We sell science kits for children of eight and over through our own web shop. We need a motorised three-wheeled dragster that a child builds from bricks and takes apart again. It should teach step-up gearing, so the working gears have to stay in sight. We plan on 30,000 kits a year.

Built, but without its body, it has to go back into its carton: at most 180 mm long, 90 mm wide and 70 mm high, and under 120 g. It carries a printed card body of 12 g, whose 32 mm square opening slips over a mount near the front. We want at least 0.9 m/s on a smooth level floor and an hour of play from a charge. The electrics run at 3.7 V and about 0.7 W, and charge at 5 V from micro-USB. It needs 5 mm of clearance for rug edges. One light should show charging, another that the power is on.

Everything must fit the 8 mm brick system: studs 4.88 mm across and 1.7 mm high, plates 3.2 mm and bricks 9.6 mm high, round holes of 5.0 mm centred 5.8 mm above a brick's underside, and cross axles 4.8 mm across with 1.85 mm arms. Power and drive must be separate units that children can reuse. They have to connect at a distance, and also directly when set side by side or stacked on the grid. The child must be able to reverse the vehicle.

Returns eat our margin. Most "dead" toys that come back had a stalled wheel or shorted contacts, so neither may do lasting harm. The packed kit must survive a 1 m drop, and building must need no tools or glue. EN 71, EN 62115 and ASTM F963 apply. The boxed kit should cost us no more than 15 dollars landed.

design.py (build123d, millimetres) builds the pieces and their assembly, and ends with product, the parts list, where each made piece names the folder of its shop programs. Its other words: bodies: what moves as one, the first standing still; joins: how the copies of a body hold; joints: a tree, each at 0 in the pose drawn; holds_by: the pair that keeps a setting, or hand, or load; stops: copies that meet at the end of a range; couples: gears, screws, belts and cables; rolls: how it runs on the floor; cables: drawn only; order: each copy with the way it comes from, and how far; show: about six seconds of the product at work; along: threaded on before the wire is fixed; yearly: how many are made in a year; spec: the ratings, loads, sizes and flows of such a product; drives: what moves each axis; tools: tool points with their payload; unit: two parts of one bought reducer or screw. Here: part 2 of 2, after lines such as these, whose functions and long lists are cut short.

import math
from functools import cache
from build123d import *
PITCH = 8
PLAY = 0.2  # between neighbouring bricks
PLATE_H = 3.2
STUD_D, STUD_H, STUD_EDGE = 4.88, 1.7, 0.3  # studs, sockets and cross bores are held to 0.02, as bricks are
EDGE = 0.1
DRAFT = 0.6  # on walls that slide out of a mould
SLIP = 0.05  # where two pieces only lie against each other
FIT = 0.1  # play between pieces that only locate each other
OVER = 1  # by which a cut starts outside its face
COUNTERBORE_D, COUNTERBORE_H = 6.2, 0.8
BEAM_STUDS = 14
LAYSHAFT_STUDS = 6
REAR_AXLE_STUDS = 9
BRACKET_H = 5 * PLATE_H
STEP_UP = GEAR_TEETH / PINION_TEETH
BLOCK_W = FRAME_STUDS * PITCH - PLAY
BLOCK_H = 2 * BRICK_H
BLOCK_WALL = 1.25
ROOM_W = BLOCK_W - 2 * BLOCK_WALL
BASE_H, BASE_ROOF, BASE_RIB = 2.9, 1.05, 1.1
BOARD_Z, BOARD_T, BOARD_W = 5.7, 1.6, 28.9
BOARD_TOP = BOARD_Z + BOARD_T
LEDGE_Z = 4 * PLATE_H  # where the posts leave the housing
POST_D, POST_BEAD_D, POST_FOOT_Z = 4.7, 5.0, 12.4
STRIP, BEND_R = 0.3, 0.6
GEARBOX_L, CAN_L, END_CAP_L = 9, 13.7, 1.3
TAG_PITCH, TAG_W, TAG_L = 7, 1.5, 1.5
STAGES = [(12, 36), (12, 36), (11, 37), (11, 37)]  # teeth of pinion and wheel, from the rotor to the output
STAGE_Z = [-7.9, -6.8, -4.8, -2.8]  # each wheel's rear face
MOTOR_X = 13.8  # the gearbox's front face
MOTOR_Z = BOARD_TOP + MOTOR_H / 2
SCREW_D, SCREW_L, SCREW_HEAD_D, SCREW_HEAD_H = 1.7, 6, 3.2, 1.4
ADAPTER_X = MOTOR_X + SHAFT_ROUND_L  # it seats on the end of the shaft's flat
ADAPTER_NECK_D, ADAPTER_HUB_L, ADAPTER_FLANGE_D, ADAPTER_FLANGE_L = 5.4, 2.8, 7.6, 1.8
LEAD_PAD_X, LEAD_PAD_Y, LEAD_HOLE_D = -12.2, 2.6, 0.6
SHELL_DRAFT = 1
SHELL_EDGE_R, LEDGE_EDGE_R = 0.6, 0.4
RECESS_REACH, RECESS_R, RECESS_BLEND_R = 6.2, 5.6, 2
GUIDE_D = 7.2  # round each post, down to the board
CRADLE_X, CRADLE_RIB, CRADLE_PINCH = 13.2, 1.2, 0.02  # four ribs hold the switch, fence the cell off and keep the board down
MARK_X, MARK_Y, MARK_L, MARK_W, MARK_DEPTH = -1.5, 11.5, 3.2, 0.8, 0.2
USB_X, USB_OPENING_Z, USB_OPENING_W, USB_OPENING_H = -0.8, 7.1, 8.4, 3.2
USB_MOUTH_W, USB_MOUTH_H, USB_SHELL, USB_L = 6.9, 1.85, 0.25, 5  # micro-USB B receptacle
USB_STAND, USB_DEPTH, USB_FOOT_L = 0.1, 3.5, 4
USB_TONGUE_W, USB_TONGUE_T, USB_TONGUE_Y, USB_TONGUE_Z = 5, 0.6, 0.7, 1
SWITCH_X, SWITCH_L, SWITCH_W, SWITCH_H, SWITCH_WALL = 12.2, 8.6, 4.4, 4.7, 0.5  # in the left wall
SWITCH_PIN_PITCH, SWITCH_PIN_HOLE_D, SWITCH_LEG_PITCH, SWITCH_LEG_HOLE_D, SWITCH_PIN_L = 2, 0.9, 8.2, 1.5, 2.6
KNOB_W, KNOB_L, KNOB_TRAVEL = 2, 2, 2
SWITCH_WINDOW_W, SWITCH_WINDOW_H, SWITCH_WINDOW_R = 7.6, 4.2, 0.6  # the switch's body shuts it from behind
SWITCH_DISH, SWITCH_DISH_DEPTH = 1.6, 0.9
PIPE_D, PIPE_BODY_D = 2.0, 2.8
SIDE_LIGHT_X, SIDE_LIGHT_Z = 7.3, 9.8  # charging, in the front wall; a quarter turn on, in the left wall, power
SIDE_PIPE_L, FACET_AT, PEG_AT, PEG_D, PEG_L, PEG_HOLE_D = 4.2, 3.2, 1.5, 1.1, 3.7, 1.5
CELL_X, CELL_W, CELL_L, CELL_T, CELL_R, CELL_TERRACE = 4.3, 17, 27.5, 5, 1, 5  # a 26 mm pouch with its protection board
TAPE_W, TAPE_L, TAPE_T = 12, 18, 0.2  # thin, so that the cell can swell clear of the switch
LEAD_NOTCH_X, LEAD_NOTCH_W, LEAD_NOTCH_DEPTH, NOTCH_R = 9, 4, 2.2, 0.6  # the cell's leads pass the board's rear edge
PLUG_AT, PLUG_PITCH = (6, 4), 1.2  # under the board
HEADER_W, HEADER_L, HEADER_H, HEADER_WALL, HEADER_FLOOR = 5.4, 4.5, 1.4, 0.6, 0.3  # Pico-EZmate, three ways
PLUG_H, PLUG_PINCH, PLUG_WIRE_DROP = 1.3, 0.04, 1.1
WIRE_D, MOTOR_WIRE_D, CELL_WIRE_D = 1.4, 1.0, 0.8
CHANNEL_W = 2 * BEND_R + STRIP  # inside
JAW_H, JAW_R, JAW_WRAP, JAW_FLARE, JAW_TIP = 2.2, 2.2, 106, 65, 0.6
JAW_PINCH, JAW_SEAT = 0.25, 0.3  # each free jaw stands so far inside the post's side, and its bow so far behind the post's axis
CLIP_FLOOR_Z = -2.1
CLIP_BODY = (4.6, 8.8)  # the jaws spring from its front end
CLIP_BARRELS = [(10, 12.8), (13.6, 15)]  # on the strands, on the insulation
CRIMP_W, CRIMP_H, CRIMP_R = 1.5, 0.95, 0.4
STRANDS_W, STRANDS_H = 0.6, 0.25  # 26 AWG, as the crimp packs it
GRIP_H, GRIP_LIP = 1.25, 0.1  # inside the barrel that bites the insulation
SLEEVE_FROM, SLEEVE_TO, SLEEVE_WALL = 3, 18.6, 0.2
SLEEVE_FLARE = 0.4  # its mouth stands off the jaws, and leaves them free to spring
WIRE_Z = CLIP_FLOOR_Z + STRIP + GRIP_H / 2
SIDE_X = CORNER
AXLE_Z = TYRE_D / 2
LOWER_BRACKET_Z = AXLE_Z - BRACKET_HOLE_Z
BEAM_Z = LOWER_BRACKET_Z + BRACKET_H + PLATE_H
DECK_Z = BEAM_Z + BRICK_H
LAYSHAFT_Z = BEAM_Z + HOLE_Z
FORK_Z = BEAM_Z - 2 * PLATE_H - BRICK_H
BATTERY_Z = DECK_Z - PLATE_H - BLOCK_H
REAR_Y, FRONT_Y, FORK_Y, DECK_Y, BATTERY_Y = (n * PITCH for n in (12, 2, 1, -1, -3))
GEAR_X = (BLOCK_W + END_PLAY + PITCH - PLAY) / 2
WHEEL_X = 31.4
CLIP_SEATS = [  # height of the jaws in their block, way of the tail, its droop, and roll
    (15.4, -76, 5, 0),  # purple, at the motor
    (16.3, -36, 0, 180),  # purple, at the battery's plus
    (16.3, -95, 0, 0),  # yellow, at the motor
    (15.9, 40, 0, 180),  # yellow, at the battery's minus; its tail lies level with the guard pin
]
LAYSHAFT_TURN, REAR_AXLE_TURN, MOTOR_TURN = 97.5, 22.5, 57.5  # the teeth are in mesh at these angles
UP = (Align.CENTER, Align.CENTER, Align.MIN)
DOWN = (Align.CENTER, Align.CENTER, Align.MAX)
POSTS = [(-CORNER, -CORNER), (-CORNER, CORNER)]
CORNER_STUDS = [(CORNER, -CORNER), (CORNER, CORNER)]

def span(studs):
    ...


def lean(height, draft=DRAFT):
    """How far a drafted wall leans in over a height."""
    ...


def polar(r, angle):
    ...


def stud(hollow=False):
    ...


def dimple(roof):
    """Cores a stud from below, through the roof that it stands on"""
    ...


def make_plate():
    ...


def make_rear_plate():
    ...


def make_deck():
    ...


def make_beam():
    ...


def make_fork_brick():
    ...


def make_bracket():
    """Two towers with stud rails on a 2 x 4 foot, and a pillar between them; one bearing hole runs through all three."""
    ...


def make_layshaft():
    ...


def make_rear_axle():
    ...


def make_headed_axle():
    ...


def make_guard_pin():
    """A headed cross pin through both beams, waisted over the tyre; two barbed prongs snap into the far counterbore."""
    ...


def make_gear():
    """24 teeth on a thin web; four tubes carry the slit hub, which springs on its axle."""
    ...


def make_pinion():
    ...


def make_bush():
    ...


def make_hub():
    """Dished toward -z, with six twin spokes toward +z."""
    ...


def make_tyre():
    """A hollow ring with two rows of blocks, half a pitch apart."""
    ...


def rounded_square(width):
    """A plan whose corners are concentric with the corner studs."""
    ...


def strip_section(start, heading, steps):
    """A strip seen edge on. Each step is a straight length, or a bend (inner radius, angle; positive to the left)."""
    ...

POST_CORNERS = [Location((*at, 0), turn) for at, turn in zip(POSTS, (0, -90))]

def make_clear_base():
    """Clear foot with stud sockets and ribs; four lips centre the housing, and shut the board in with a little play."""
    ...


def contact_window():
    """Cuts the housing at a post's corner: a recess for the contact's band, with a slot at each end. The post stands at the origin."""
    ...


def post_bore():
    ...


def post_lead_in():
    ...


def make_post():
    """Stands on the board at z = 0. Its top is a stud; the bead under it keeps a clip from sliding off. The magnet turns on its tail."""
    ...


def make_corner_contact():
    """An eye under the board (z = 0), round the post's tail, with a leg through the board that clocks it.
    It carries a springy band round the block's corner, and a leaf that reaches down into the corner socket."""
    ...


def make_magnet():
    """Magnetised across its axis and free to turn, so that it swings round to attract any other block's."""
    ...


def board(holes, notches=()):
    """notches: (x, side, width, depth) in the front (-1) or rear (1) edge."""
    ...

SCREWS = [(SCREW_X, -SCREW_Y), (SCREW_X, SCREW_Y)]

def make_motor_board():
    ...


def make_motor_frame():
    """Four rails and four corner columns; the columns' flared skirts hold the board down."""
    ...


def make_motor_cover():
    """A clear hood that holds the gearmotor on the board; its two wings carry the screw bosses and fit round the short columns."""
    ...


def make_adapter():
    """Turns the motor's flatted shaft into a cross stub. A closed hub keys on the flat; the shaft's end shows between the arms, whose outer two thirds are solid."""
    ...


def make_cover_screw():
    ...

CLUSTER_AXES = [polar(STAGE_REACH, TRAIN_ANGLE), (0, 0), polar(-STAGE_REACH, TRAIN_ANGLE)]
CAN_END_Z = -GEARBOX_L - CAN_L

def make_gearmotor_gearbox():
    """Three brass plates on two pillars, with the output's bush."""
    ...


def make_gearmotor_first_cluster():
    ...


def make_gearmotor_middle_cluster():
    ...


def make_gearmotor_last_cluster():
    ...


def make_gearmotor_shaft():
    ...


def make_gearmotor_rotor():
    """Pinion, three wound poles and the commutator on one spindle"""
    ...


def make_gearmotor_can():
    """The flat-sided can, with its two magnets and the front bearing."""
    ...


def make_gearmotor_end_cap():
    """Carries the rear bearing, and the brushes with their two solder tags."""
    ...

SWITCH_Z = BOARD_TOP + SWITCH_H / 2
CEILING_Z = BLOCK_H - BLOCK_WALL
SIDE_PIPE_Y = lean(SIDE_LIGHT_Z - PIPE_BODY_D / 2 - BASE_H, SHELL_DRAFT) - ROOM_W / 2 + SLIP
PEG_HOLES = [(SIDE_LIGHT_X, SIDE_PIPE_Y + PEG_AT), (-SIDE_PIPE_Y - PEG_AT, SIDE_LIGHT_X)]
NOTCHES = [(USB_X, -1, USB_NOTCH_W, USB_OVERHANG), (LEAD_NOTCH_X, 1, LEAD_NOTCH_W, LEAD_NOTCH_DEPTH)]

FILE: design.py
def make_battery_board():
    pins = [(SWITCH_X, k * SWITCH_PIN_PITCH) for k in (-1, 0, 1)]
    legs = [(SWITCH_X, k * SWITCH_LEG_PITCH / 2) for k in (-1, 1)]
    return board([(SWITCH_PIN_HOLE_D, pins), (SWITCH_LEG_HOLE_D, legs), (PEG_HOLE_D, PEG_HOLES)], NOTCHES)


def recesses(grow):
    """Plan of the two corners that are cut away round the posts."""
    reach = 2 * (RECESS_REACH + grow)
    with BuildSketch() as plan:
        with Locations([(x - PITCH / 2, y + math.copysign(PITCH / 2, y)) for x, y in POSTS]):
            RectangleRounded(reach + PITCH, reach + PITCH, RECESS_R + grow)
    return plan.sketch


def usb_outline(width, height):
    """The micro-USB B shape, standing on y = 0."""
    with BuildSketch() as outline:
        Rectangle(width, height, align=(Align.CENTER, Align.MIN))
        chamfer(outline.vertices().group_by(Axis.Y)[0], 0.36 * height)
        fillet(outline.vertices(), 0.16 * height)
    return outline.sketch


def front_openings():
    """The openings for the charging socket and its light, in the plane of the front wall."""
    with BuildSketch(Plane.XZ.offset(ROOM_W / 2 - OVER)) as openings:
        with Locations((USB_X, USB_OPENING_Z)):
            add(usb_outline(USB_OPENING_W, USB_OPENING_H))
        with Locations((SIDE_LIGHT_X, SIDE_LIGHT_Z)):
            Circle(PIPE_D / 2)
    return openings.sketch


def switch_opening():
    """A window for the slide switch, dished for a finger tip."""
    face = BLOCK_W / 2 - lean(SWITCH_Z - BASE_H, SHELL_DRAFT)
    with BuildPart() as part:
        for x, grow in ((ROOM_W / 2 - OVER, 0), (face - SWITCH_DISH_DEPTH, 0), (BLOCK_W / 2, SWITCH_DISH)):
            with BuildSketch(Plane.YZ.offset(x)):
                with Locations((0, SWITCH_Z)):
                    RectangleRounded(SWITCH_WINDOW_W + 2 * grow, SWITCH_WINDOW_H + 2 * grow, SWITCH_WINDOW_R + grow / 2)
        loft(ruled=True)
    return part.part


def recess_corners(shape, reach):
    """The four upright edges where the recesses meet the outer walls, on a body that reaches so far from the middle."""
    upright = shape.edges().filter_by(GeomType.LINE).filter_by(lambda e: abs(e.tangent_at().Z) > 0.9 and e.center().Z > LEDGE_Z and e.center().X < 0)
    return upright.filter_by(lambda e: max(abs(e.center().X), abs(e.center().Y)) > reach - OVER)


def make_battery_shell():
    switch_top = BOARD_TOP + SWITCH_H
    cheeks = SWITCH_L + CRADLE_RIB - 2 * lean(CEILING_Z - switch_top) - 2 * CRADLE_PINCH
    with BuildPart() as room:
        extrude(Plane.XY.offset(BASE_H) * rounded_square(ROOM_W), CEILING_Z - BASE_H, taper=SHELL_DRAFT)
        extrude(Plane.XY.offset(CEILING_Z) * recesses(BLOCK_WALL), LEDGE_Z - BLOCK_WALL - CEILING_Z, taper=SHELL_DRAFT, mode=Mode.SUBTRACT)
        fillet(recess_corners(room, ROOM_W / 2), RECESS_BLEND_R - BLOCK_WALL)
        with BuildSketch(Plane.XY.offset(LEDGE_Z)):
            with Locations(POSTS):
                Circle(GUIDE_D / 2 + EDGE)
        extrude(amount=BOARD_TOP - LEDGE_Z, taper=SHELL_DRAFT, mode=Mode.SUBTRACT)
        for apart, foot in ((cheeks, BOARD_TOP), (cheeks / 3, switch_top + SLIP)):  # the cradle: ribs beside the switch, and over it
            with BuildSketch(Plane.XY.offset(CEILING_Z)):
                with Locations((CRADLE_X, 0)), GridLocations(1, apart, 1, 2):
                    RectangleRounded(2 * BLOCK_WALL, CRADLE_RIB, STUD_EDGE, align=(Align.MIN, Align.CENTER))
            extrude(amount=foot - CEILING_Z, taper=DRAFT, mode=Mode.SUBTRACT)
    with BuildPart() as part:
        extrude(Plane.XY.offset(BASE_H) * rounded_square(BLOCK_W), BLOCK_H - BASE_H, taper=SHELL_DRAFT)
        extrude(Plane.XY.offset(BLOCK_H) * recesses(0), LEDGE_Z - BLOCK_H, taper=SHELL_DRAFT, mode=Mode.SUBTRACT)
        fillet(recess_corners(part, BLOCK_W / 2), RECESS_BLEND_R)
        fillet(part.faces().sort_by(Axis.Z)[-1].edges(), SHELL_EDGE_R)
        ledges = part.edges().filter_by_position(Axis.Z, LEDGE_Z - FIT, LEDGE_Z + FIT)
        fillet(ledges.filter_by(lambda e: math.hypot(e.center().X, e.center().Y) > BLOCK_W / 2 + OVER), LEDGE_EDGE_R)
        add(room.part, mode=Mode.SUBTRACT)
        with Locations((0, 0, BLOCK_H)), Locations(CORNER_STUDS):
            add(stud())
            add(dimple(BLOCK_WALL), mode=Mode.SUBTRACT)
        with Locations(POST_CORNERS):
            add([post_bore(), post_lead_in()], mode=Mode.SUBTRACT)
            add(contact_window(), mode=Mode.SUBTRACT)
        extrude(front_openings(), BLOCK_WALL + OVER, mode=Mode.SUBTRACT)
        add(switch_opening(), mode=Mode.SUBTRACT)
        with Locations(Plane.YZ.offset(ROOM_W / 2 - OVER) * Pos(SIDE_LIGHT_X, SIDE_LIGHT_Z)):  # the power light, beside the switch
            Cylinder(PIPE_D / 2, BLOCK_WALL + OVER, align=UP, mode=Mode.SUBTRACT)
        with BuildSketch(Plane.XY.offset(BLOCK_H)):  # polarity marks: plus at the front post
            with Locations((MARK_X, -MARK_Y), (MARK_X, MARK_Y)):
                Rectangle(MARK_L, MARK_W)
            with Locations((MARK_X, -MARK_Y)):
                Rectangle(MARK_W, MARK_L)
        extrude(amount=-MARK_DEPTH, mode=Mode.SUBTRACT)
    return part.part


def light_pipe(length):
    """Its nose (+z) is bonded into the shell's wall, up to the shoulder at z = 0."""
    with BuildPart() as part:
        with BuildSketch():
            Circle(PIPE_BODY_D / 2)
        extrude(amount=-length, taper=SHELL_DRAFT)
        Cylinder((PIPE_D - FIT) / 2, BLOCK_WALL, align=UP)
        chamfer(part.edges().sort_by(Axis.Z)[-1], STUD_EDGE)
    return part.part


def make_side_light_pipe():
    """A 45 degree facet turns the light of the lamp under it out through the wall; a peg in the board keeps the facet up."""
    with BuildPart() as part:
        add(light_pipe(SIDE_PIPE_L))
        split(bisect_by=Plane((0, 0, -FACET_AT), z_dir=(0, -1, 1)))
        with Locations(Plane.XZ * Pos(0, -PEG_AT)):
            Cylinder(PEG_D / 2, PEG_L, align=UP)
    return part.part


def make_cell():
    """A pouch, with its protection circuit on the terrace at one end."""
    with BuildPart() as part:
        Box(CELL_W, CELL_L, CELL_T, align=DOWN)
        fillet(part.edges().filter_by(Axis.Y), CELL_R)
        with Locations((0, CELL_L / 2, -CELL_T / 2)):
            Box(CELL_W, CELL_TERRACE, CELL_T, align=(Align.CENTER, Align.MAX, Align.MAX), mode=Mode.SUBTRACT)
    return part.part


def plug_body(grow):
    """The plug of the cell's leads, which leave it toward +y; two cut corners key it."""
    with BuildPart() as part:
        with BuildSketch(Plane.XY.offset(-HEADER_FLOOR)) as plan:
            Rectangle(HEADER_W - 2 * HEADER_WALL + grow, HEADER_L - 2 * HEADER_WALL + grow)
            chamfer(plan.vertices().group_by(Axis.Y)[0], HEADER_WALL)
        extrude(amount=-PLUG_H)
    return part.part


def make_cell_plug():
    return plug_body(PLUG_PINCH)


def make_cell_socket():
    """Hangs under the board (z = 0); the plug is pressed in from below, and its leads lie in three notches."""
    with BuildPart() as part:
        Box(HEADER_W, HEADER_L, HEADER_H, align=DOWN)
        add(plug_body(0), mode=Mode.SUBTRACT)
        with BuildSketch(Plane.XZ):
            with Locations((0, -HEADER_H)), GridLocations(PLUG_PITCH, 1, 3, 1):
                SlotCenterToCenter(2 * (HEADER_H - PLUG_WIRE_DROP), CELL_WIRE_D + SLIP, rotation=90)
        extrude(amount=-HEADER_L, mode=Mode.SUBTRACT)
    return part.part


def make_cell_tape():
    with BuildPart() as part:
        Box(TAPE_W, TAPE_L, TAPE_T, align=DOWN)
    return part.part


def make_usb_socket():
    """Stands on the board, mouth at y = 0 and facing -y."""
    with BuildPart() as part:
        mouth = Plane.XZ * Pos(0, USB_STAND)
        extrude(mouth * usb_outline(USB_MOUTH_W + 2 * USB_SHELL, USB_MOUTH_H + 2 * USB_SHELL), -USB_L)
        extrude(mouth * Pos(0, USB_SHELL) * usb_outline(USB_MOUTH_W, USB_MOUTH_H), -USB_DEPTH, mode=Mode.SUBTRACT)
        with Locations((0, USB_TONGUE_Y, USB_STAND + USB_SHELL + USB_TONGUE_Z)):
            Box(USB_TONGUE_W, USB_DEPTH, USB_TONGUE_T, align=(Align.CENTER, Align.MIN, Align.MIN))
        with Locations((0, USB_L, 0)):  # solder foot
            Box(USB_TONGUE_W, USB_FOOT_L, USB_STAND, align=(Align.CENTER, Align.MAX, Align.MIN))
    return part.part


def make_switch():
    with BuildPart() as part:
        Box(SWITCH_W, SWITCH_L, SWITCH_H)
        Box(SWITCH_W - 2 * SWITCH_WALL, 2 * KNOB_W + KNOB_TRAVEL, KNOB_W + 2 * SLIP, mode=Mode.SUBTRACT)
        Box(SWITCH_W, KNOB_W + KNOB_TRAVEL + PLAY, KNOB_W + 2 * SLIP, align=(Align.MIN, Align.CENTER, Align.CENTER), mode=Mode.SUBTRACT)
        with BuildSketch(Plane.XY.offset(-SWITCH_H / 2)):
            with GridLocations(1, SWITCH_PIN_PITCH, 1, 3):
                Rectangle(STRIP, 2 * STRIP)
            with GridLocations(1, SWITCH_LEG_PITCH, 1, 2):
                Rectangle(4 * STRIP, STRIP)
        extrude(amount=-SWITCH_PIN_L)
    return part.part


def make_switch_slider():
    with BuildPart() as part:
        Box(SWITCH_W - 2 * SWITCH_WALL - 2 * SLIP, 2 * KNOB_W, KNOB_W)
        Box(SWITCH_W / 2 + KNOB_L, KNOB_W, KNOB_W, align=(Align.MIN, Align.CENTER, Align.CENTER))
        chamfer(part.edges().group_by(Axis.X)[-1], PLAY)
    return part.part


# ---------------------------------------------------------------- clip leads

# A jaw leaves the channel's wall by a bend of JAW_LEAVE, which brings it tangent to its bow round the post
_reach, _rise = JAW_R + BEND_R + STRIP, CHANNEL_W / 2 + BEND_R + STRIP + JAW_R - POST_D / 2 + JAW_PINCH
JAW_LEAVE = math.degrees(math.acos(_rise / math.hypot(_reach, STRIP)) - math.atan(STRIP / _reach))
JAW_ROOT_X = JAW_SEAT + _reach * math.sin(math.radians(JAW_LEAVE)) + STRIP * math.cos(math.radians(JAW_LEAVE))
JAW_ARC = JAW_WRAP + JAW_LEAVE - 90
JAW = [CLIP_BODY[0] - JAW_ROOT_X, (BEND_R, -JAW_LEAVE), STRIP, (JAW_R, JAW_ARC), STRIP, (BEND_R, -JAW_FLARE), JAW_TIP]
SPINE = [STRIP / 2, (BEND_R, 90)]  # half of the channel's floor
CLIP_WALL = JAW_H / 2 - CLIP_FLOOR_Z - BEND_R - STRIP
GRIP_WING = [GRIP_H - 2 * BEND_R, (BEND_R, 90), GRIP_LIP]


def channel(start, end, wall):
    """A length of the clip's channel, with these steps above each side of its floor."""
    with BuildPart() as part:
        extrude(Plane.YZ.offset(start) * strip_section((0, CLIP_FLOOR_Z + STRIP / 2), (1, 0), [*SPINE, *wall]), end - start, dir=(1, 0, 0))
        mirror(about=Plane.XZ)
    return part.part


def clip_fork():
    """Two spring jaws round the post (the z axis), on a channel."""
    with BuildPart() as part:
        extrude(strip_section((CLIP_BODY[0], (CHANNEL_W + STRIP) / 2), (-1, 0), JAW), JAW_H / 2, both=True)
        mirror(about=Plane.XZ)
        add(channel(*CLIP_BODY, [CLIP_WALL]))
        add(channel(CLIP_BODY[1], CLIP_BARRELS[1][1], []))
    return part.part


def crimp_section():
    with BuildSketch() as section:
        with Locations((0, CLIP_FLOOR_Z + CRIMP_H / 2)):
            RectangleRounded(CRIMP_W, CRIMP_H, CRIMP_R)
            SlotOverall(STRANDS_W, STRANDS_H, mode=Mode.SUBTRACT)
    return section.sketch


def make_clip():
    """As crimped on its lead: one barrel is closed tight on the strands, the other bites the insulation."""
    start, end = CLIP_BARRELS[0]
    with BuildPart() as part:
        add(clip_fork())
        add(channel(start, end, []), mode=Mode.SUBTRACT)
        extrude(Plane.YZ.offset(start) * crimp_section(), end - start, dir=(1, 0, 0))
        add(channel(*CLIP_BARRELS[1], GRIP_WING))
    return part.part


def sleeve_skin(grow):
    width = CHANNEL_W + 2 * STRIP
    tall, low, tight, wide = JAW_H / 2 - CLIP_FLOOR_Z, GRIP_H + 2 * STRIP, SLIP + 2 * grow, BEND_R + STRIP + grow
    stations = [(SLEEVE_FROM, tall, tight, SLEEVE_FLARE), *((x, tall, tight, 0) for x in CLIP_BODY), *((x, low, wide, 0) for x in (CLIP_BARRELS[0][0], SLEEVE_TO))]
    with BuildPart() as part:
        for x, height, top_r, flare in stations:
            with BuildSketch(Plane.YZ.offset(x)) as section:
                with Locations((0, CLIP_FLOOR_Z + height / 2)):
                    Rectangle(width + 2 * (grow + flare), height + 2 * grow + flare)
                fillet(section.vertices().group_by(Axis.Y)[0], wide)
                fillet(section.vertices().group_by(Axis.Y)[-1], top_r)
        loft(ruled=True)
    return part.part


def make_sleeve():
    """Clear heat-shrink tube, as shrunk on a clip."""
    with BuildPart() as part:
        add(sleeve_skin(SLEEVE_WALL))
        add(sleeve_skin(0), mode=Mode.SUBTRACT)
    return part.part


# ---------------------------------------------------------------- where everything stands


def across(x, y, z, turn=0):
    """Lays a piece's z axis along +x; turn counts from the rear, upward."""
    return Location(Plane((x, y, z), x_dir=(0, 1, 0), z_dir=(1, 0, 0))) * Rot(0, 0, turn)


MOTOR_BLOCK = Pos(0, REAR_Y, DECK_Z)
BATTERY_BLOCK = Pos(0, BATTERY_Y, BATTERY_Z)
BLOCKS = (MOTOR_BLOCK, BATTERY_BLOCK)
OUTPUT_Z = DECK_Z + MOTOR_Z
GEARMOTOR = across(MOTOR_X, REAR_Y, OUTPUT_Z)
CLUSTERS = [GEARMOTOR * Pos(*at) for at in CLUSTER_AXES]
TAG_X = MOTOR_X + CAN_END_Z - END_CAP_L
CELL_TOP = CEILING_Z - TAPE_T
CLIP_POSTS = [block * Pos(*post) for post in POSTS for block in BLOCKS]
CLIPS = [post * Pos(0, 0, z) * Rot(0, 0, way) * Rot(0, droop, 0) * Rot(roll, 0, 0) for post, (z, way, droop, roll) in zip(CLIP_POSTS, CLIP_SEATS)]


def point(place, *at):
    return (place * Pos(*at)).position


def coil(centres, radius, first, hand):
    """Points of a lead that makes one turn from each centre to the next."""
    points, steps = [], 8
    for a, b in zip(map(Vector, centres), map(Vector, centres[1:])):
        for k in range(steps):
            side, up = polar(radius, first + hand * 360 * k / steps)
            points.append(a + (b - a) * (k / steps) + Vector(side, 0, up))
    return points


def clipped(first, between, last):
    """A lead's way from the crimp of one clip to that of another."""
    stations = (CLIP_BARRELS[0][1], CLIP_BARRELS[1][1], SLEEVE_TO)
    return [*(point(first, x, 0, WIRE_Z) for x in stations), *between, *(point(last, x, 0, WIRE_Z) for x in stations[::-1])]


def cable(d, finish, points):
    """A lead through points; at each it runs midway between the two stretches that meet there."""
    points = [Vector(p) for p in points]
    stretches = [(b - a).normalized() for a, b in zip(points, points[1:])]
    ways = [a + b for a, b in zip([stretches[0], *stretches], [*stretches, stretches[-1]])]
    return {"d": d, "finish": finish, "through": [["frame", [round(v, 2) for v in p], [round(v, 3) for v in w.normalized()]] for p, w in zip(points, ways)]}


# Under the deck both leads run over the guard pin, clear of the front tyre
LANE_X, LANE_Z = PITCH / 2, DECK_Z - 0.9
PURPLE_COIL = [(-5.5, 60.3, 45.3), (-2.8, 54.8, 42.9), (0, 49.9, 39.9), (2.5, 45.5, 37.6), (3.5, 40, 35.5), (4, 35, 34)]
YELLOW_COIL = [(-5.8, 73.5, 44.6), (-5.5, 67, 42.6), (-4.6, 62.4, 40.8), (-4, 57.5, 39.3), (-3.5, 53, 38.2), (-3, 48.7, 37.2), (-2.5, 44.4, 36.1), (-2.5, 39.8, 35.2), (-3, 35, 34.2), (-3.5, 30, 33.2)]
PURPLE_LEAD = clipped(CLIPS[0], [
    (-6.6, 63, 47.3), *coil(PURPLE_COIL, 1.2, 90, -1), (LANE_X, 33, 34.8), (LANE_X, 27, 33.4), (LANE_X, 20, LANE_Z), (5.8, 12, LANE_Z), (5.8, 4, LANE_Z),
    (LANE_X, -8, 33.8), (2, -24, 33.4), (0.5, -36, 33.6), (0.9, -40, 34.3), (2.4, -42.5, 33.8), (3.7, -45, 32.7), (4.2, -47, 31.4), (3.8, -47.8, 30.2)], CLIPS[1])
YELLOW_LEAD = clipped(CLIPS[2], [
    (-13, 88.2, 50.3), (-11, 88.1, 49.8), (-8.8, 87.1, 49.2), (-7.6, 84.8, 48.6), (-6.8, 82, 47.5), (-6.2, 77.5, 46.2), *coil(YELLOW_COIL, 1.5, 90, 1), (-LANE_X, 27, 33.8), (-LANE_X, 20, LANE_Z),
    (-1.6, 13, LANE_Z), (1.4, 9, LANE_Z), (3.2, 6, 33.3), (4, 3.6, 31.6), (3.7, 1.5, 30.1)], CLIPS[3])
MOTOR_LEADS = [[point(MOTOR_BLOCK, *p) for p in (
    (TAG_X - TAG_L + 0.4, side * (TAG_PITCH / 2 + 0.4), MOTOR_Z), (LEAD_PAD_X - 0.6, side * (TAG_PITCH / 2 + 0.6), MOTOR_Z - 1),
    (LEAD_PAD_X - 0.4, side * LEAD_PAD_Y, BOARD_TOP + 2), (LEAD_PAD_X, side * LEAD_PAD_Y, BOARD_TOP))] for side in (-1, 1)]
# From the cell's terrace down the rear wall, through the board's notch and forward into the plug
CELL_PLUG = BATTERY_BLOCK * Pos(*PLUG_AT, BOARD_Z)
PLUG_Z = BOARD_Z - PLUG_WIRE_DROP
CELL_LEADS = [[point(BATTERY_BLOCK, *p) for p in (
    (LEAD_NOTCH_X + x, CELL_L / 2 - 1, CELL_TOP - CELL_T / 2), (LEAD_NOTCH_X + x, CELL_L / 2, BOARD_TOP + 2), (LEAD_NOTCH_X + x, CELL_L / 2, BOARD_TOP),
    (LEAD_NOTCH_X + x, CELL_L / 2 - 0.8, PLUG_Z + 0.5), (LEAD_NOTCH_X + x - 0.6, CELL_L / 2 - 2.8, PLUG_Z - 0.4),
    (PLUG_AT[0] + x + 0.2, PLUG_AT[1] + HEADER_L / 2 + 1.2, PLUG_Z), (PLUG_AT[0] + x, PLUG_AT[1] + HEADER_L / 2 - HEADER_WALL, PLUG_Z))] for x in (-PLUG_PITCH, 0, PLUG_PITCH)]

if __name__ == "__main__":
    beam_, fork_brick, plate_, rear_plate, bracket = make_beam(), make_fork_brick(), make_plate(), make_rear_plate(), make_bracket()
    gear, pinion, hub, tyre = make_gear(), make_pinion(), make_hub(), make_tyre()
    base, post, contact, magnet = make_clear_base(), make_post(), make_corner_contact(), make_magnet()
    screw, clip, sleeve, side_pipe = make_cover_screw(), make_clip(), make_sleeve(), make_side_light_pipe()
    sides, head_x = (-SIDE_X, SIDE_X), COUNTERBORE_H - BLOCK_W / 2 - PLAY
    wheels = [
        across(-WHEEL_X, REAR_Y, AXLE_Z, REAR_AXLE_TURN),
        across(WHEEL_X, REAR_Y, AXLE_Z, REAR_AXLE_TURN) * Rot(180, 0, 90),
        across(0, FRONT_Y, AXLE_Z),
    ]
    corners = [block * corner for block in BLOCKS for corner in POST_CORNERS]
    switch_at = BATTERY_BLOCK * Pos(SWITCH_X, 0, SWITCH_Z)
    assembly = Compound(children=[
        *[Pos(x, BEAM_STUDS * PITCH / 2, BEAM_Z) * beam_ for x in sides],  # Beam
        *[Pos(x, FORK_Y, FORK_Z) * fork_brick for x in sides],  # Fork brick
        *[Pos(x, FORK_Y, BEAM_Z - n * PLATE_H) * plate_ for n in (1, 2) for x in sides],  # Plate
        *[Pos(x, BATTERY_Y, DECK_Z - PLATE_H) * plate_ for x in sides],  # Plate
        *[Pos(0, REAR_Y + y, BEAM_Z - PLATE_H) * Rot(0, 0, 90) * rear_plate for y in (-PITCH, PITCH)],  # Rear plate
        Pos(0, DECK_Y, DECK_Z) * make_deck(),  # Deck-1
        Pos(0, REAR_Y, LOWER_BRACKET_Z) * bracket,  # Bracket-1
        Pos(0, FORK_Y, DECK_Z + PLATE_H) * bracket,  # Bracket-2
        across(ADAPTER_X + ADAPTER_HUB_L + span(1) / 2, REAR_Y, OUTPUT_Z, MOTOR_TURN) * gear,  # Gear-1
        across(-GEAR_X, REAR_Y, LAYSHAFT_Z, LAYSHAFT_TURN) * gear,  # Gear-2
        across(GEAR_X, REAR_Y, LAYSHAFT_Z, LAYSHAFT_TURN) * pinion,  # Pinion-1
        across(-GEAR_X, REAR_Y, AXLE_Z, REAR_AXLE_TURN) * pinion,  # Pinion-2

        across(-span(LAYSHAFT_STUDS) / 2, REAR_Y, LAYSHAFT_Z, LAYSHAFT_TURN) * make_layshaft(),  # Layshaft-1
        across(-span(REAR_AXLE_STUDS) / 2, REAR_Y, AXLE_Z, REAR_AXLE_TURN) * make_rear_axle(),  # Rear axle-1
        across(GEAR_X, REAR_Y, AXLE_Z, REAR_AXLE_TURN) * make_bush(),  # Bush-1
        across(head_x, FRONT_Y, AXLE_Z) * make_headed_axle(),  # Headed axle-1
        across(head_x + PLAY, PITCH, LAYSHAFT_Z) * make_guard_pin(),  # Guard pin-1
        *[place * hub for place in wheels],  # Hub
        *[place * tyre for place in wheels],  # Tyre
        *[block * base for block in BLOCKS],  # Clear base
        *[corner * Pos(0, 0, BOARD_TOP) * post for corner in corners],  # Post
        *[corner * Pos(0, 0, BOARD_Z) * contact for corner in corners],  # Corner contact
        *[corner * Pos(0, 0, BASE_H) * magnet for corner in corners],  # Magnet
        MOTOR_BLOCK * make_motor_frame(),  # Motor frame-1
        MOTOR_BLOCK * Pos(0, 0, BOARD_Z) * make_motor_board(),  # Motor board-1
        MOTOR_BLOCK * make_motor_cover(),  # Motor cover-1
        *[MOTOR_BLOCK * Pos(*at, BOARD_Z) * Rot(180, 0, 0) * screw for at in SCREWS],  # Cover screw
        GEARMOTOR * make_gearmotor_can(),  # Gearmotor can-1
        GEARMOTOR * make_gearmotor_end_cap(),  # Gearmotor end cap-1
        GEARMOTOR * make_gearmotor_rotor(),  # Gearmotor rotor-1
        GEARMOTOR * make_gearmotor_gearbox(),  # Gearmotor gearbox-1
        CLUSTERS[0] * make_gearmotor_first_cluster(),  # Gearmotor first cluster-1
        CLUSTERS[1] * make_gearmotor_middle_cluster(),  # Gearmotor middle cluster-1
        CLUSTERS[2] * make_gearmotor_last_cluster(),  # Gearmotor last cluster-1
        GEARMOTOR * Rot(0, 0, MOTOR_TURN) * make_gearmotor_shaft(),  # Gearmotor shaft-1
        across(ADAPTER_X, REAR_Y, OUTPUT_Z, MOTOR_TURN) * make_adapter(),  # Adapter-1
        BATTERY_BLOCK * make_battery_shell(),  # Battery shell-1
        BATTERY_BLOCK * Pos(0, 0, BOARD_Z) * make_battery_board(),  # Battery board-1
        BATTERY_BLOCK * Pos(CELL_X, 0, CELL_TOP) * make_cell(),  # Cell-1
        BATTERY_BLOCK * Pos(CELL_X, 0, CEILING_Z) * make_cell_tape(),  # Cell tape-1
        CELL_PLUG * make_cell_socket(),  # Cell socket-1
        CELL_PLUG * make_cell_plug(),  # Cell plug-1
        BATTERY_BLOCK * Pos(USB_X, -BOARD_W / 2, BOARD_TOP) * make_usb_socket(),  # USB socket-1
        switch_at * make_switch(),  # Switch-1
        switch_at * Pos(0, -KNOB_TRAVEL / 2, 0) * make_switch_slider(),  # Switch slider-1
        *[BATTERY_BLOCK * Rot(0, 0, turn) * Pos(SIDE_LIGHT_X, SIDE_PIPE_Y, SIDE_LIGHT_Z) * Rot(90, 0, 0) * side_pipe for turn in (0, 90)],  # Side light pipe
        *[place * clip for place in CLIPS],  # Clip
        *[place * sleeve for place in CLIPS],  # Sleeve
    ])

GREY, BLACK, CLEAR = "#6c7074 plastic", "#131316 plastic", "clear"
GEARMOTOR_NAME = "N20 gear motor, brushed, with 100:1 spur gearbox, 3 x 6 D shaft, 3.7 V 0.23 A 100 rpm"
SWITCH_NAME = "slide switch SK-12D07VG2, SPDT, right angle, 2 mm knob, 30 V 0.3 A"
ABOVE, BELOW, LEFT, RIGHT, BEHIND = [0, 0, 1], [0, 0, -1], [1, 0, 0], [-1, 0, 0], [0, 1, 0]
GEARMOTOR_FIXED = ["Gearmotor can-1", "Gearmotor end cap-1", "Gearmotor gearbox-1"]
TRAIN = ["rotor", "first cluster", "middle cluster", "last cluster", "motor"]
TRAIN_PARTS = [*(f"Gearmotor {name}-1" for name in TRAIN[:-1]), "Gearmotor shaft-1"]


def made(name, material, finish, **more):
    return {name: {"folder": name.lower().replace(" ", "_"), "material": material, "finish": finish, **more}}


def bought(name, sold_as, material, finish, grams, **more):
    return {name: {"bought": sold_as, "material": material, "finish": finish, "grams": grams, **more}}


def put(copies, way=None, travel=None):
    step = {"put": [copies] if isinstance(copies, str) else copies}
    return {**step, "from": way, "travel": travel} if way else step


def terminals(a, b):
    """Two posts go through a board from above, and the contacts on below. They are soldered in a fixture whose jig-bored holes hold the posts on the stud pitch; the magnets follow."""
    return [put([f"Post-{a}", f"Post-{b}"], ABOVE, 8), put([f"Corner contact-{a}", f"Corner contact-{b}"], BELOW, 6), put([f"Magnet-{a}", f"Magnet-{b}"], BELOW, 5)]


def tail(n):
    return [round(v, 3) for v in point(CLIPS[n - 1], 1, 0, 0) - CLIPS[n - 1].position]


def clip_on(n, swing):
    """A clip is pushed on its post from the open corner, and then swung to its place."""
    way = Vector(tail(n)).rotate(Axis.Z, swing)
    return {**put(f"@lead end {n}", [round(v, 3) for v in way], 6), "turn": {"at": list(CLIPS[n - 1].position), "axis": ABOVE, "angle": swing}}


product = {
    "name": "Gears Go dragster, motorised construction toy vehicle",
    "yearly": 30000,
    "pieces": {
        **made("Beam", "ABS", GREY),
        **made("Fork brick", "ABS", GREY),
        **made("Plate", "ABS", GREY),
        **made("Rear plate", "ABS", GREY),
        **made("Deck", "ABS", GREY),
        **made("Bracket", "ABS", BLACK),
        **made("Gear", "acetal (POM)", GREY),
        **made("Pinion", "PA6", GREY),
        **made("Layshaft", "acetal (POM)", BLACK),
        **made("Rear axle", "acetal (POM)", BLACK),
        **made("Headed axle", "acetal (POM)", GREY),
        **made("Guard pin", "acetal (POM)", GREY),
        **made("Bush", "acetal (POM)", "#a8acae plastic"),
        **made("Hub", "ABS", BLACK),
        **made("Tyre", "TPE", "black rubber"),
        **made("Clear base", "PC", CLEAR),
        **made("Post", "brass C260", "nickel"),  # unleaded, and bought to under 90 ppm of lead, as children handle it
        **made("Corner contact", "phosphor bronze", "nickel", flexible=True),
        **made("Motor frame", "ABS", "#e0308e plastic"),
        **made("Motor board", "FR4", "white plastic"),  # both boards: white solder mask
        **made("Motor cover", "PC", CLEAR),
        **made("Adapter", "PA6", CLEAR),
        **made("Battery shell", "ABS", "#0596d8 plastic"),
        **made("Battery board", "FR4", "white plastic"),
        **made("Side light pipe", "PC", CLEAR),
        **made("Clip", "phosphor bronze", "nickel", flexible=True, set=True),
        **bought("Magnet", "NdFeB ring magnet 5 x 2.5 x 2, N52, diametrically magnetised", "steel", "nickel", 0.22),
        **bought("Cover screw", f"TAPPING {SCREW_D}x{SCREW_L}", "steel", "nickel", 0.15),
        **bought("Gearmotor can", GEARMOTOR_NAME, "steel", "zinc steel", 4.0),
        **bought("Gearmotor end cap", GEARMOTOR_NAME, "PA6", BLACK, 0.3),
        **bought("Gearmotor rotor", GEARMOTOR_NAME, "steel", "copper", 2.0),
        **bought("Gearmotor gearbox", GEARMOTOR_NAME, "brass", "brass", 2.6),
        **bought("Gearmotor first cluster", GEARMOTOR_NAME, "steel", "blackened steel", 0.15),
        **bought("Gearmotor middle cluster", GEARMOTOR_NAME, "steel", "blackened steel", 0.15),
        **bought("Gearmotor last cluster", GEARMOTOR_NAME, "steel", "blackened steel", 0.2),
        **bought("Gearmotor shaft", GEARMOTOR_NAME, "steel", "steel", 0.7),
        **bought("Cell", "lithium polymer cell 501726, 3.7 V 0.2 Ah 5C, with protection circuit (cut-off 2.75 V) and NTC thermistor, 28 long at most", "aluminium", "aluminium", 4.2),  # a foil pouch
        **bought("Cell plug", "Pico-EZmate plug 78172-0003, 3 ways, 2 A, on the cell's leads", "PA6", BLACK, 0.03),
        **bought("Cell socket", "Pico-EZmate header 78171-0003, 3 ways, 2 A", "PA6", BLACK, 0.04),
        **bought("Cell tape", "double-sided acrylic foam tape 12 x 18 x 0.2", "foam", "white plastic", 0.03),
        **bought("USB socket", "micro-USB B receptacle 10118193-0002LF, flangeless, through-hole shell, 5 V 1.8 A", "stainless steel", "nickel", 0.25),
        **bought("Switch", SWITCH_NAME, "steel", "nickel", 0.5),
        **bought("Switch slider", SWITCH_NAME, "PA6", BLACK, 0.05),
        **bought("Sleeve", "clear polyolefin heat-shrink sleeve 3.2 x 16", "LDPE", CLEAR, 0.03, flexible=True),  # cross-linked
    },
    "bodies": {
        "frame": [],
        **{name: [part] for name, part in zip(TRAIN[:-1], TRAIN_PARTS)},
        "motor gear": ["Gearmotor shaft-1", "Adapter-1", "Gear-1"],
        "layshaft": ["Layshaft-1", "Pinion-1", "Gear-2"],
        "rear axle": ["Rear axle-1", "Pinion-2", "Bush-1", "Hub-1", "Hub-2", "Tyre-1", "Tyre-2"],
        "front wheel": ["Headed axle-1", "Hub-3", "Tyre-3"],
        "slider": ["Switch slider-1"],
    },
    "joins": [
        *[[a, b, "press"] for a, b in (  # studs in their sockets
            ("Bracket-1", "Rear plate-1"), ("Bracket-1", "Rear plate-2"),
            *((f"Rear plate-{m}", f"Beam-{n}") for m in (1, 2) for n in (1, 2)),
            *(pair for n in (1, 2) for pair in (
                (f"Plate-{n}", f"Beam-{n}"), (f"Plate-{n + 2}", f"Plate-{n}"), (f"Fork brick-{n}", f"Plate-{n + 2}"),
                (f"Beam-{n}", "Deck-1"), (f"Beam-{n}", "Clear base-1"), (f"Plate-{n + 4}", "Deck-1"), (f"Post-{n + 2}", "Plate-5"))),
            ("Battery shell-1", "Plate-6"), ("Deck-1", "Bracket-2"))],
        *[[a, b, "press"] for a, b in (  # cross axles in cross bores
            ("Adapter-1", "Gear-1"), ("Layshaft-1", "Pinion-1"), ("Layshaft-1", "Gear-2"),
            ("Rear axle-1", "Pinion-2"), ("Rear axle-1", "Bush-1"), ("Rear axle-1", "Hub-1"), ("Rear axle-1", "Hub-2"), ("Headed axle-1", "Hub-3"))],
        *[[f"Hub-{n}", f"Tyre-{n}", "press"] for n in (1, 2, 3)],  # stretched over the ridge
        *[[f"{part}-{n}", "Motor board-1" if n < 3 else "Battery board-1", "solder"] for part in ("Post", "Corner contact") for n in (1, 2, 3, 4)],
        ["Guard pin-1", "Beam-2", "snap"],  # the leads pass over it, clear of the front tyre
        ["USB socket-1", "Battery board-1", "solder"],
        ["Cell socket-1", "Battery board-1", "solder"],
        ["Cell plug-1", "Cell socket-1", "press"],
        ["Switch-1", "Battery board-1", "solder"],
        ["Clear base-1", "Motor frame-1", "glue"],  # both blocks are shut for good with solvent cement, so that magnets and cell stay in
        ["Clear base-2", "Battery shell-1", "glue"],
        ["Cell tape-1", "Battery shell-1", "glue"],
        ["Cell-1", "Cell tape-1", "glue"],
        ["Side light pipe-1", "Battery shell-1", "glue"],
        ["Side light pipe-2", "Battery shell-1", "glue"],
        ["Adapter-1", "Gearmotor shaft-1", "glue"],  # cyanoacrylate, on the flatted shaft
        *[[f"Clip-{n}", f"Post-{m}", "clamp"] for n, m in ((1, 1), (2, 3), (3, 2), (4, 4))],
        *[[f"Sleeve-{n}", f"Clip-{n}", "press"] for n in (1, 2, 3, 4)],  # shrunk on with heat
    ],
    "joints": [
        {"name": "motor", "type": "hinge", "on": "frame", "moves": "motor gear", "at": [MOTOR_X, REAR_Y, OUTPUT_Z], "axis": LEFT},
        *[{"name": name, "type": "hinge", "on": "frame", "moves": name, "at": list(point(place, 0, 0, z)), "axis": LEFT} for name, place, z in zip(TRAIN, [GEARMOTOR, *CLUSTERS], STAGE_Z)],
        {"name": "layshaft", "type": "hinge", "on": "frame", "moves": "layshaft", "at": [0, REAR_Y, LAYSHAFT_Z], "axis": LEFT},
        {"name": "rear axle", "type": "hinge", "on": "frame", "moves": "rear axle", "at": [0, REAR_Y, AXLE_Z], "axis": LEFT},
        {"name": "front wheel", "type": "hinge", "on": "frame", "moves": "front wheel", "at": [0, FRONT_Y, AXLE_Z], "axis": LEFT},
        {"name": "switch", "type": "slide", "on": "frame", "moves": "slider", "at": [SWITCH_X, BATTERY_Y, BATTERY_Z + SWITCH_Z], "axis": BEHIND, "range": [0, KNOB_TRAVEL],
         "holds_by": ["Switch slider-1", "Switch-1"]},
    ],
    "stops": [{"joint": "switch", "at": end, "between": ["Switch slider-1", "Switch-1"]} for end in (0, KNOB_TRAVEL)],
    "couples": [
        *[{"follows": TRAIN[k], "drive": TRAIN[k + 1], "ratio": -STAGES[k][1] / STAGES[k][0], "between": TRAIN_PARTS[k:k + 2], "unit": True} for k in (3, 2, 1, 0)],
        {"follows": "layshaft", "drive": "motor", "ratio": -STEP_UP, "between": ["Pinion-1", "Gear-1"]},
        {"follows": "rear axle", "drive": "layshaft", "ratio": -STEP_UP, "between": ["Pinion-2", "Gear-2"]},
    ],
    "drives": [{"joint": "motor", "by": ["Gearmotor can-1", "Gearmotor rotor-1"], "rated": 0.027, "peak": 0.062, "speed": 600, "brake": False}],  # on 3.7 V: speed unloaded; peak at stall, with fuse and shunt in series (0.082 without)
    "rolls": {"along": [0, -1, 0], "wheels": [["rear axle", "Tyre-1", "Tyre-2"], ["front wheel", "Tyre-3"]], "driven_by": "rear axle"},
    "tools": [{"on": "Bracket-2", "at": [SIDE_X, FORK_Y, DECK_Z + PLATE_H + BRACKET_H], "payload_kg": 0.012}],  # the kit's card body
    # Rails: 5 V, 0.5 A at most, from the USB socket to the 0.2 A charger; 3.7 V from the cell (1 A at most) through its plug, a shunt and a transistor to the front post.
    # The transistor latches off at 0.9 A, or when 0.3 A lasts for 2 s. The slide switch turns it on, and is the only stop: with it off, both posts are dead. The rear post is the cell's minus.
    # The motor (0.23 A rated, 0.71 A stalled) hangs on the posts by the purple and yellow leads, its own posts, its board and its red and yellow leads.
    # A resettable fuse on that board holds 0.25 A and trips by 0.5 A, so it cuts a stalled motor off; below about 3.4 V the latch does.
    # Swapping the clips reverses it. The cell's thermistor reaches the charger by the white lead.
    "cables": [
        cable(WIRE_D, "#5246a8 plastic", PURPLE_LEAD),
        cable(WIRE_D, "#f2ae14 plastic", YELLOW_LEAD),
        *[cable(MOTOR_WIRE_D, colour, way) for colour, way in zip(("#d03a22 plastic", "#c8b41e plastic"), MOTOR_LEADS)],
        *[cable(CELL_WIRE_D, colour, way) for colour, way in zip(("red plastic", "black plastic", "white plastic"), CELL_LEADS)],
    ],
    "order": [
        {"group": "motor board", "steps": [put("Motor board-1"), *terminals(1, 2)]},
        {"group": "gearmotor", "steps": [put([*GEARMOTOR_FIXED, *TRAIN_PARTS]), put("Adapter-1", LEFT, 8)]},
        # the motor's two short leads are soldered to its tags and to the board before the cover goes on
        {"group": "motor block", "steps": [
            put("Motor frame-1"), put("@motor board", BELOW, 22), put("@gearmotor", ABOVE, 16), put("Motor cover-1", ABOVE, 16),
            put(["Cover screw-1", "Cover screw-2"], BELOW, 10), put("Clear base-1", BELOW, 6), put("Gear-1", LEFT, 10)]},
        {"group": "battery board", "steps": [put("Battery board-1"), put("USB socket-1", ABOVE, 5), put("Cell socket-1", BELOW, 5), *terminals(3, 4)]},
        # the switch goes into its cradle, knob first; the board comes down its pins, which are then soldered; the cell is plugged in last
        {"group": "battery block", "steps": [
            put("Battery shell-1"), put("Cell tape-1", BELOW, 17), put("Cell-1", BELOW, 17),
            {"put": ["Side light pipe-1"], "path": [[0, 2, 0], [0, 0, -10]]}, {"put": ["Side light pipe-2"], "path": [[-2, 0, 0], [0, 0, -10]]}, {"put": ["Switch-1", "Switch slider-1"], "path": [[-3, 0, 0], [0, 0, -12]]},
            put("@battery board", BELOW, 22), put("Cell plug-1", BELOW, 5), put("Clear base-2", BELOW, 6)]},
        # each clip is crimped on its lead before the sleeve goes over it; a lead's two ends stand as two groups
        *[{"group": f"lead end {n}", "steps": [put(f"Clip-{n}"), put(f"Sleeve-{n}", tail(n), 14)]} for n in (1, 2, 3, 4)],
        *[{"group": f"wheel {n}", "steps": [put(f"Hub-{n}"), put(f"Tyre-{n}", LEFT, 16)]} for n in (1, 2, 3)],
        {"group": "nose", "steps": [
            put("@battery block"), clip_on(2, -60), clip_on(4, 60), put(["Plate-5", "Plate-6"], ABOVE, 4), put("Deck-1", ABOVE, 4)]},
        put("Bracket-1"),
        put("Rear plate-1", ABOVE, 4),
        put("Rear plate-2", ABOVE, 4),
        put(["Beam-1", "Beam-2"], ABOVE, 4),
        put(["Plate-1", "Plate-2"], BELOW, 4),
        put(["Plate-3", "Plate-4"], BELOW, 4),
        put(["Fork brick-1", "Fork brick-2"], BELOW, 4),
        put("@wheel 3", BELOW, 32),
        put("Headed axle-1", RIGHT, 34),
        put("Rear axle-1", RIGHT, 56),
        put("Pinion-2", RIGHT, 22),
        put("Bush-1", LEFT, 22),
        put("Layshaft-1", RIGHT, 42),
        put("Pinion-1", LEFT, 10),
        put("Gear-2", RIGHT, 22),
        put("@wheel 1", RIGHT, 14),
        put("@wheel 2", LEFT, 14),
        put("@motor block", ABOVE, 8),
        put("Guard pin-1", RIGHT, 34),
        put("@nose", ABOVE, 26),
        clip_on(3, -60),
        clip_on(1, -30),
        put("Bracket-2", ABOVE, 4),
    ],
    "show": [
        {"move": {"switch": KNOB_TRAVEL}, "seconds": 0.6},
        {"light": True, "seconds": 0.4},
        {"move": {"motor": 180}, "seconds": 4.4, "steady": True},
        {"move": {"switch": 0}, "seconds": 0.6},
    ],
    "spec": {
        "size": [76.8, 160, 60.1],
        "grams": 100,
        "volts": 3.7,
        "watts": 0.7,
        "run_hours": 1,
        "work": [{"drive": "motor", "by": "motor", "out": "rear axle", "travel": 360 * STEP_UP**2, "newtons": 1.2, "rated": 27}],
    },
}
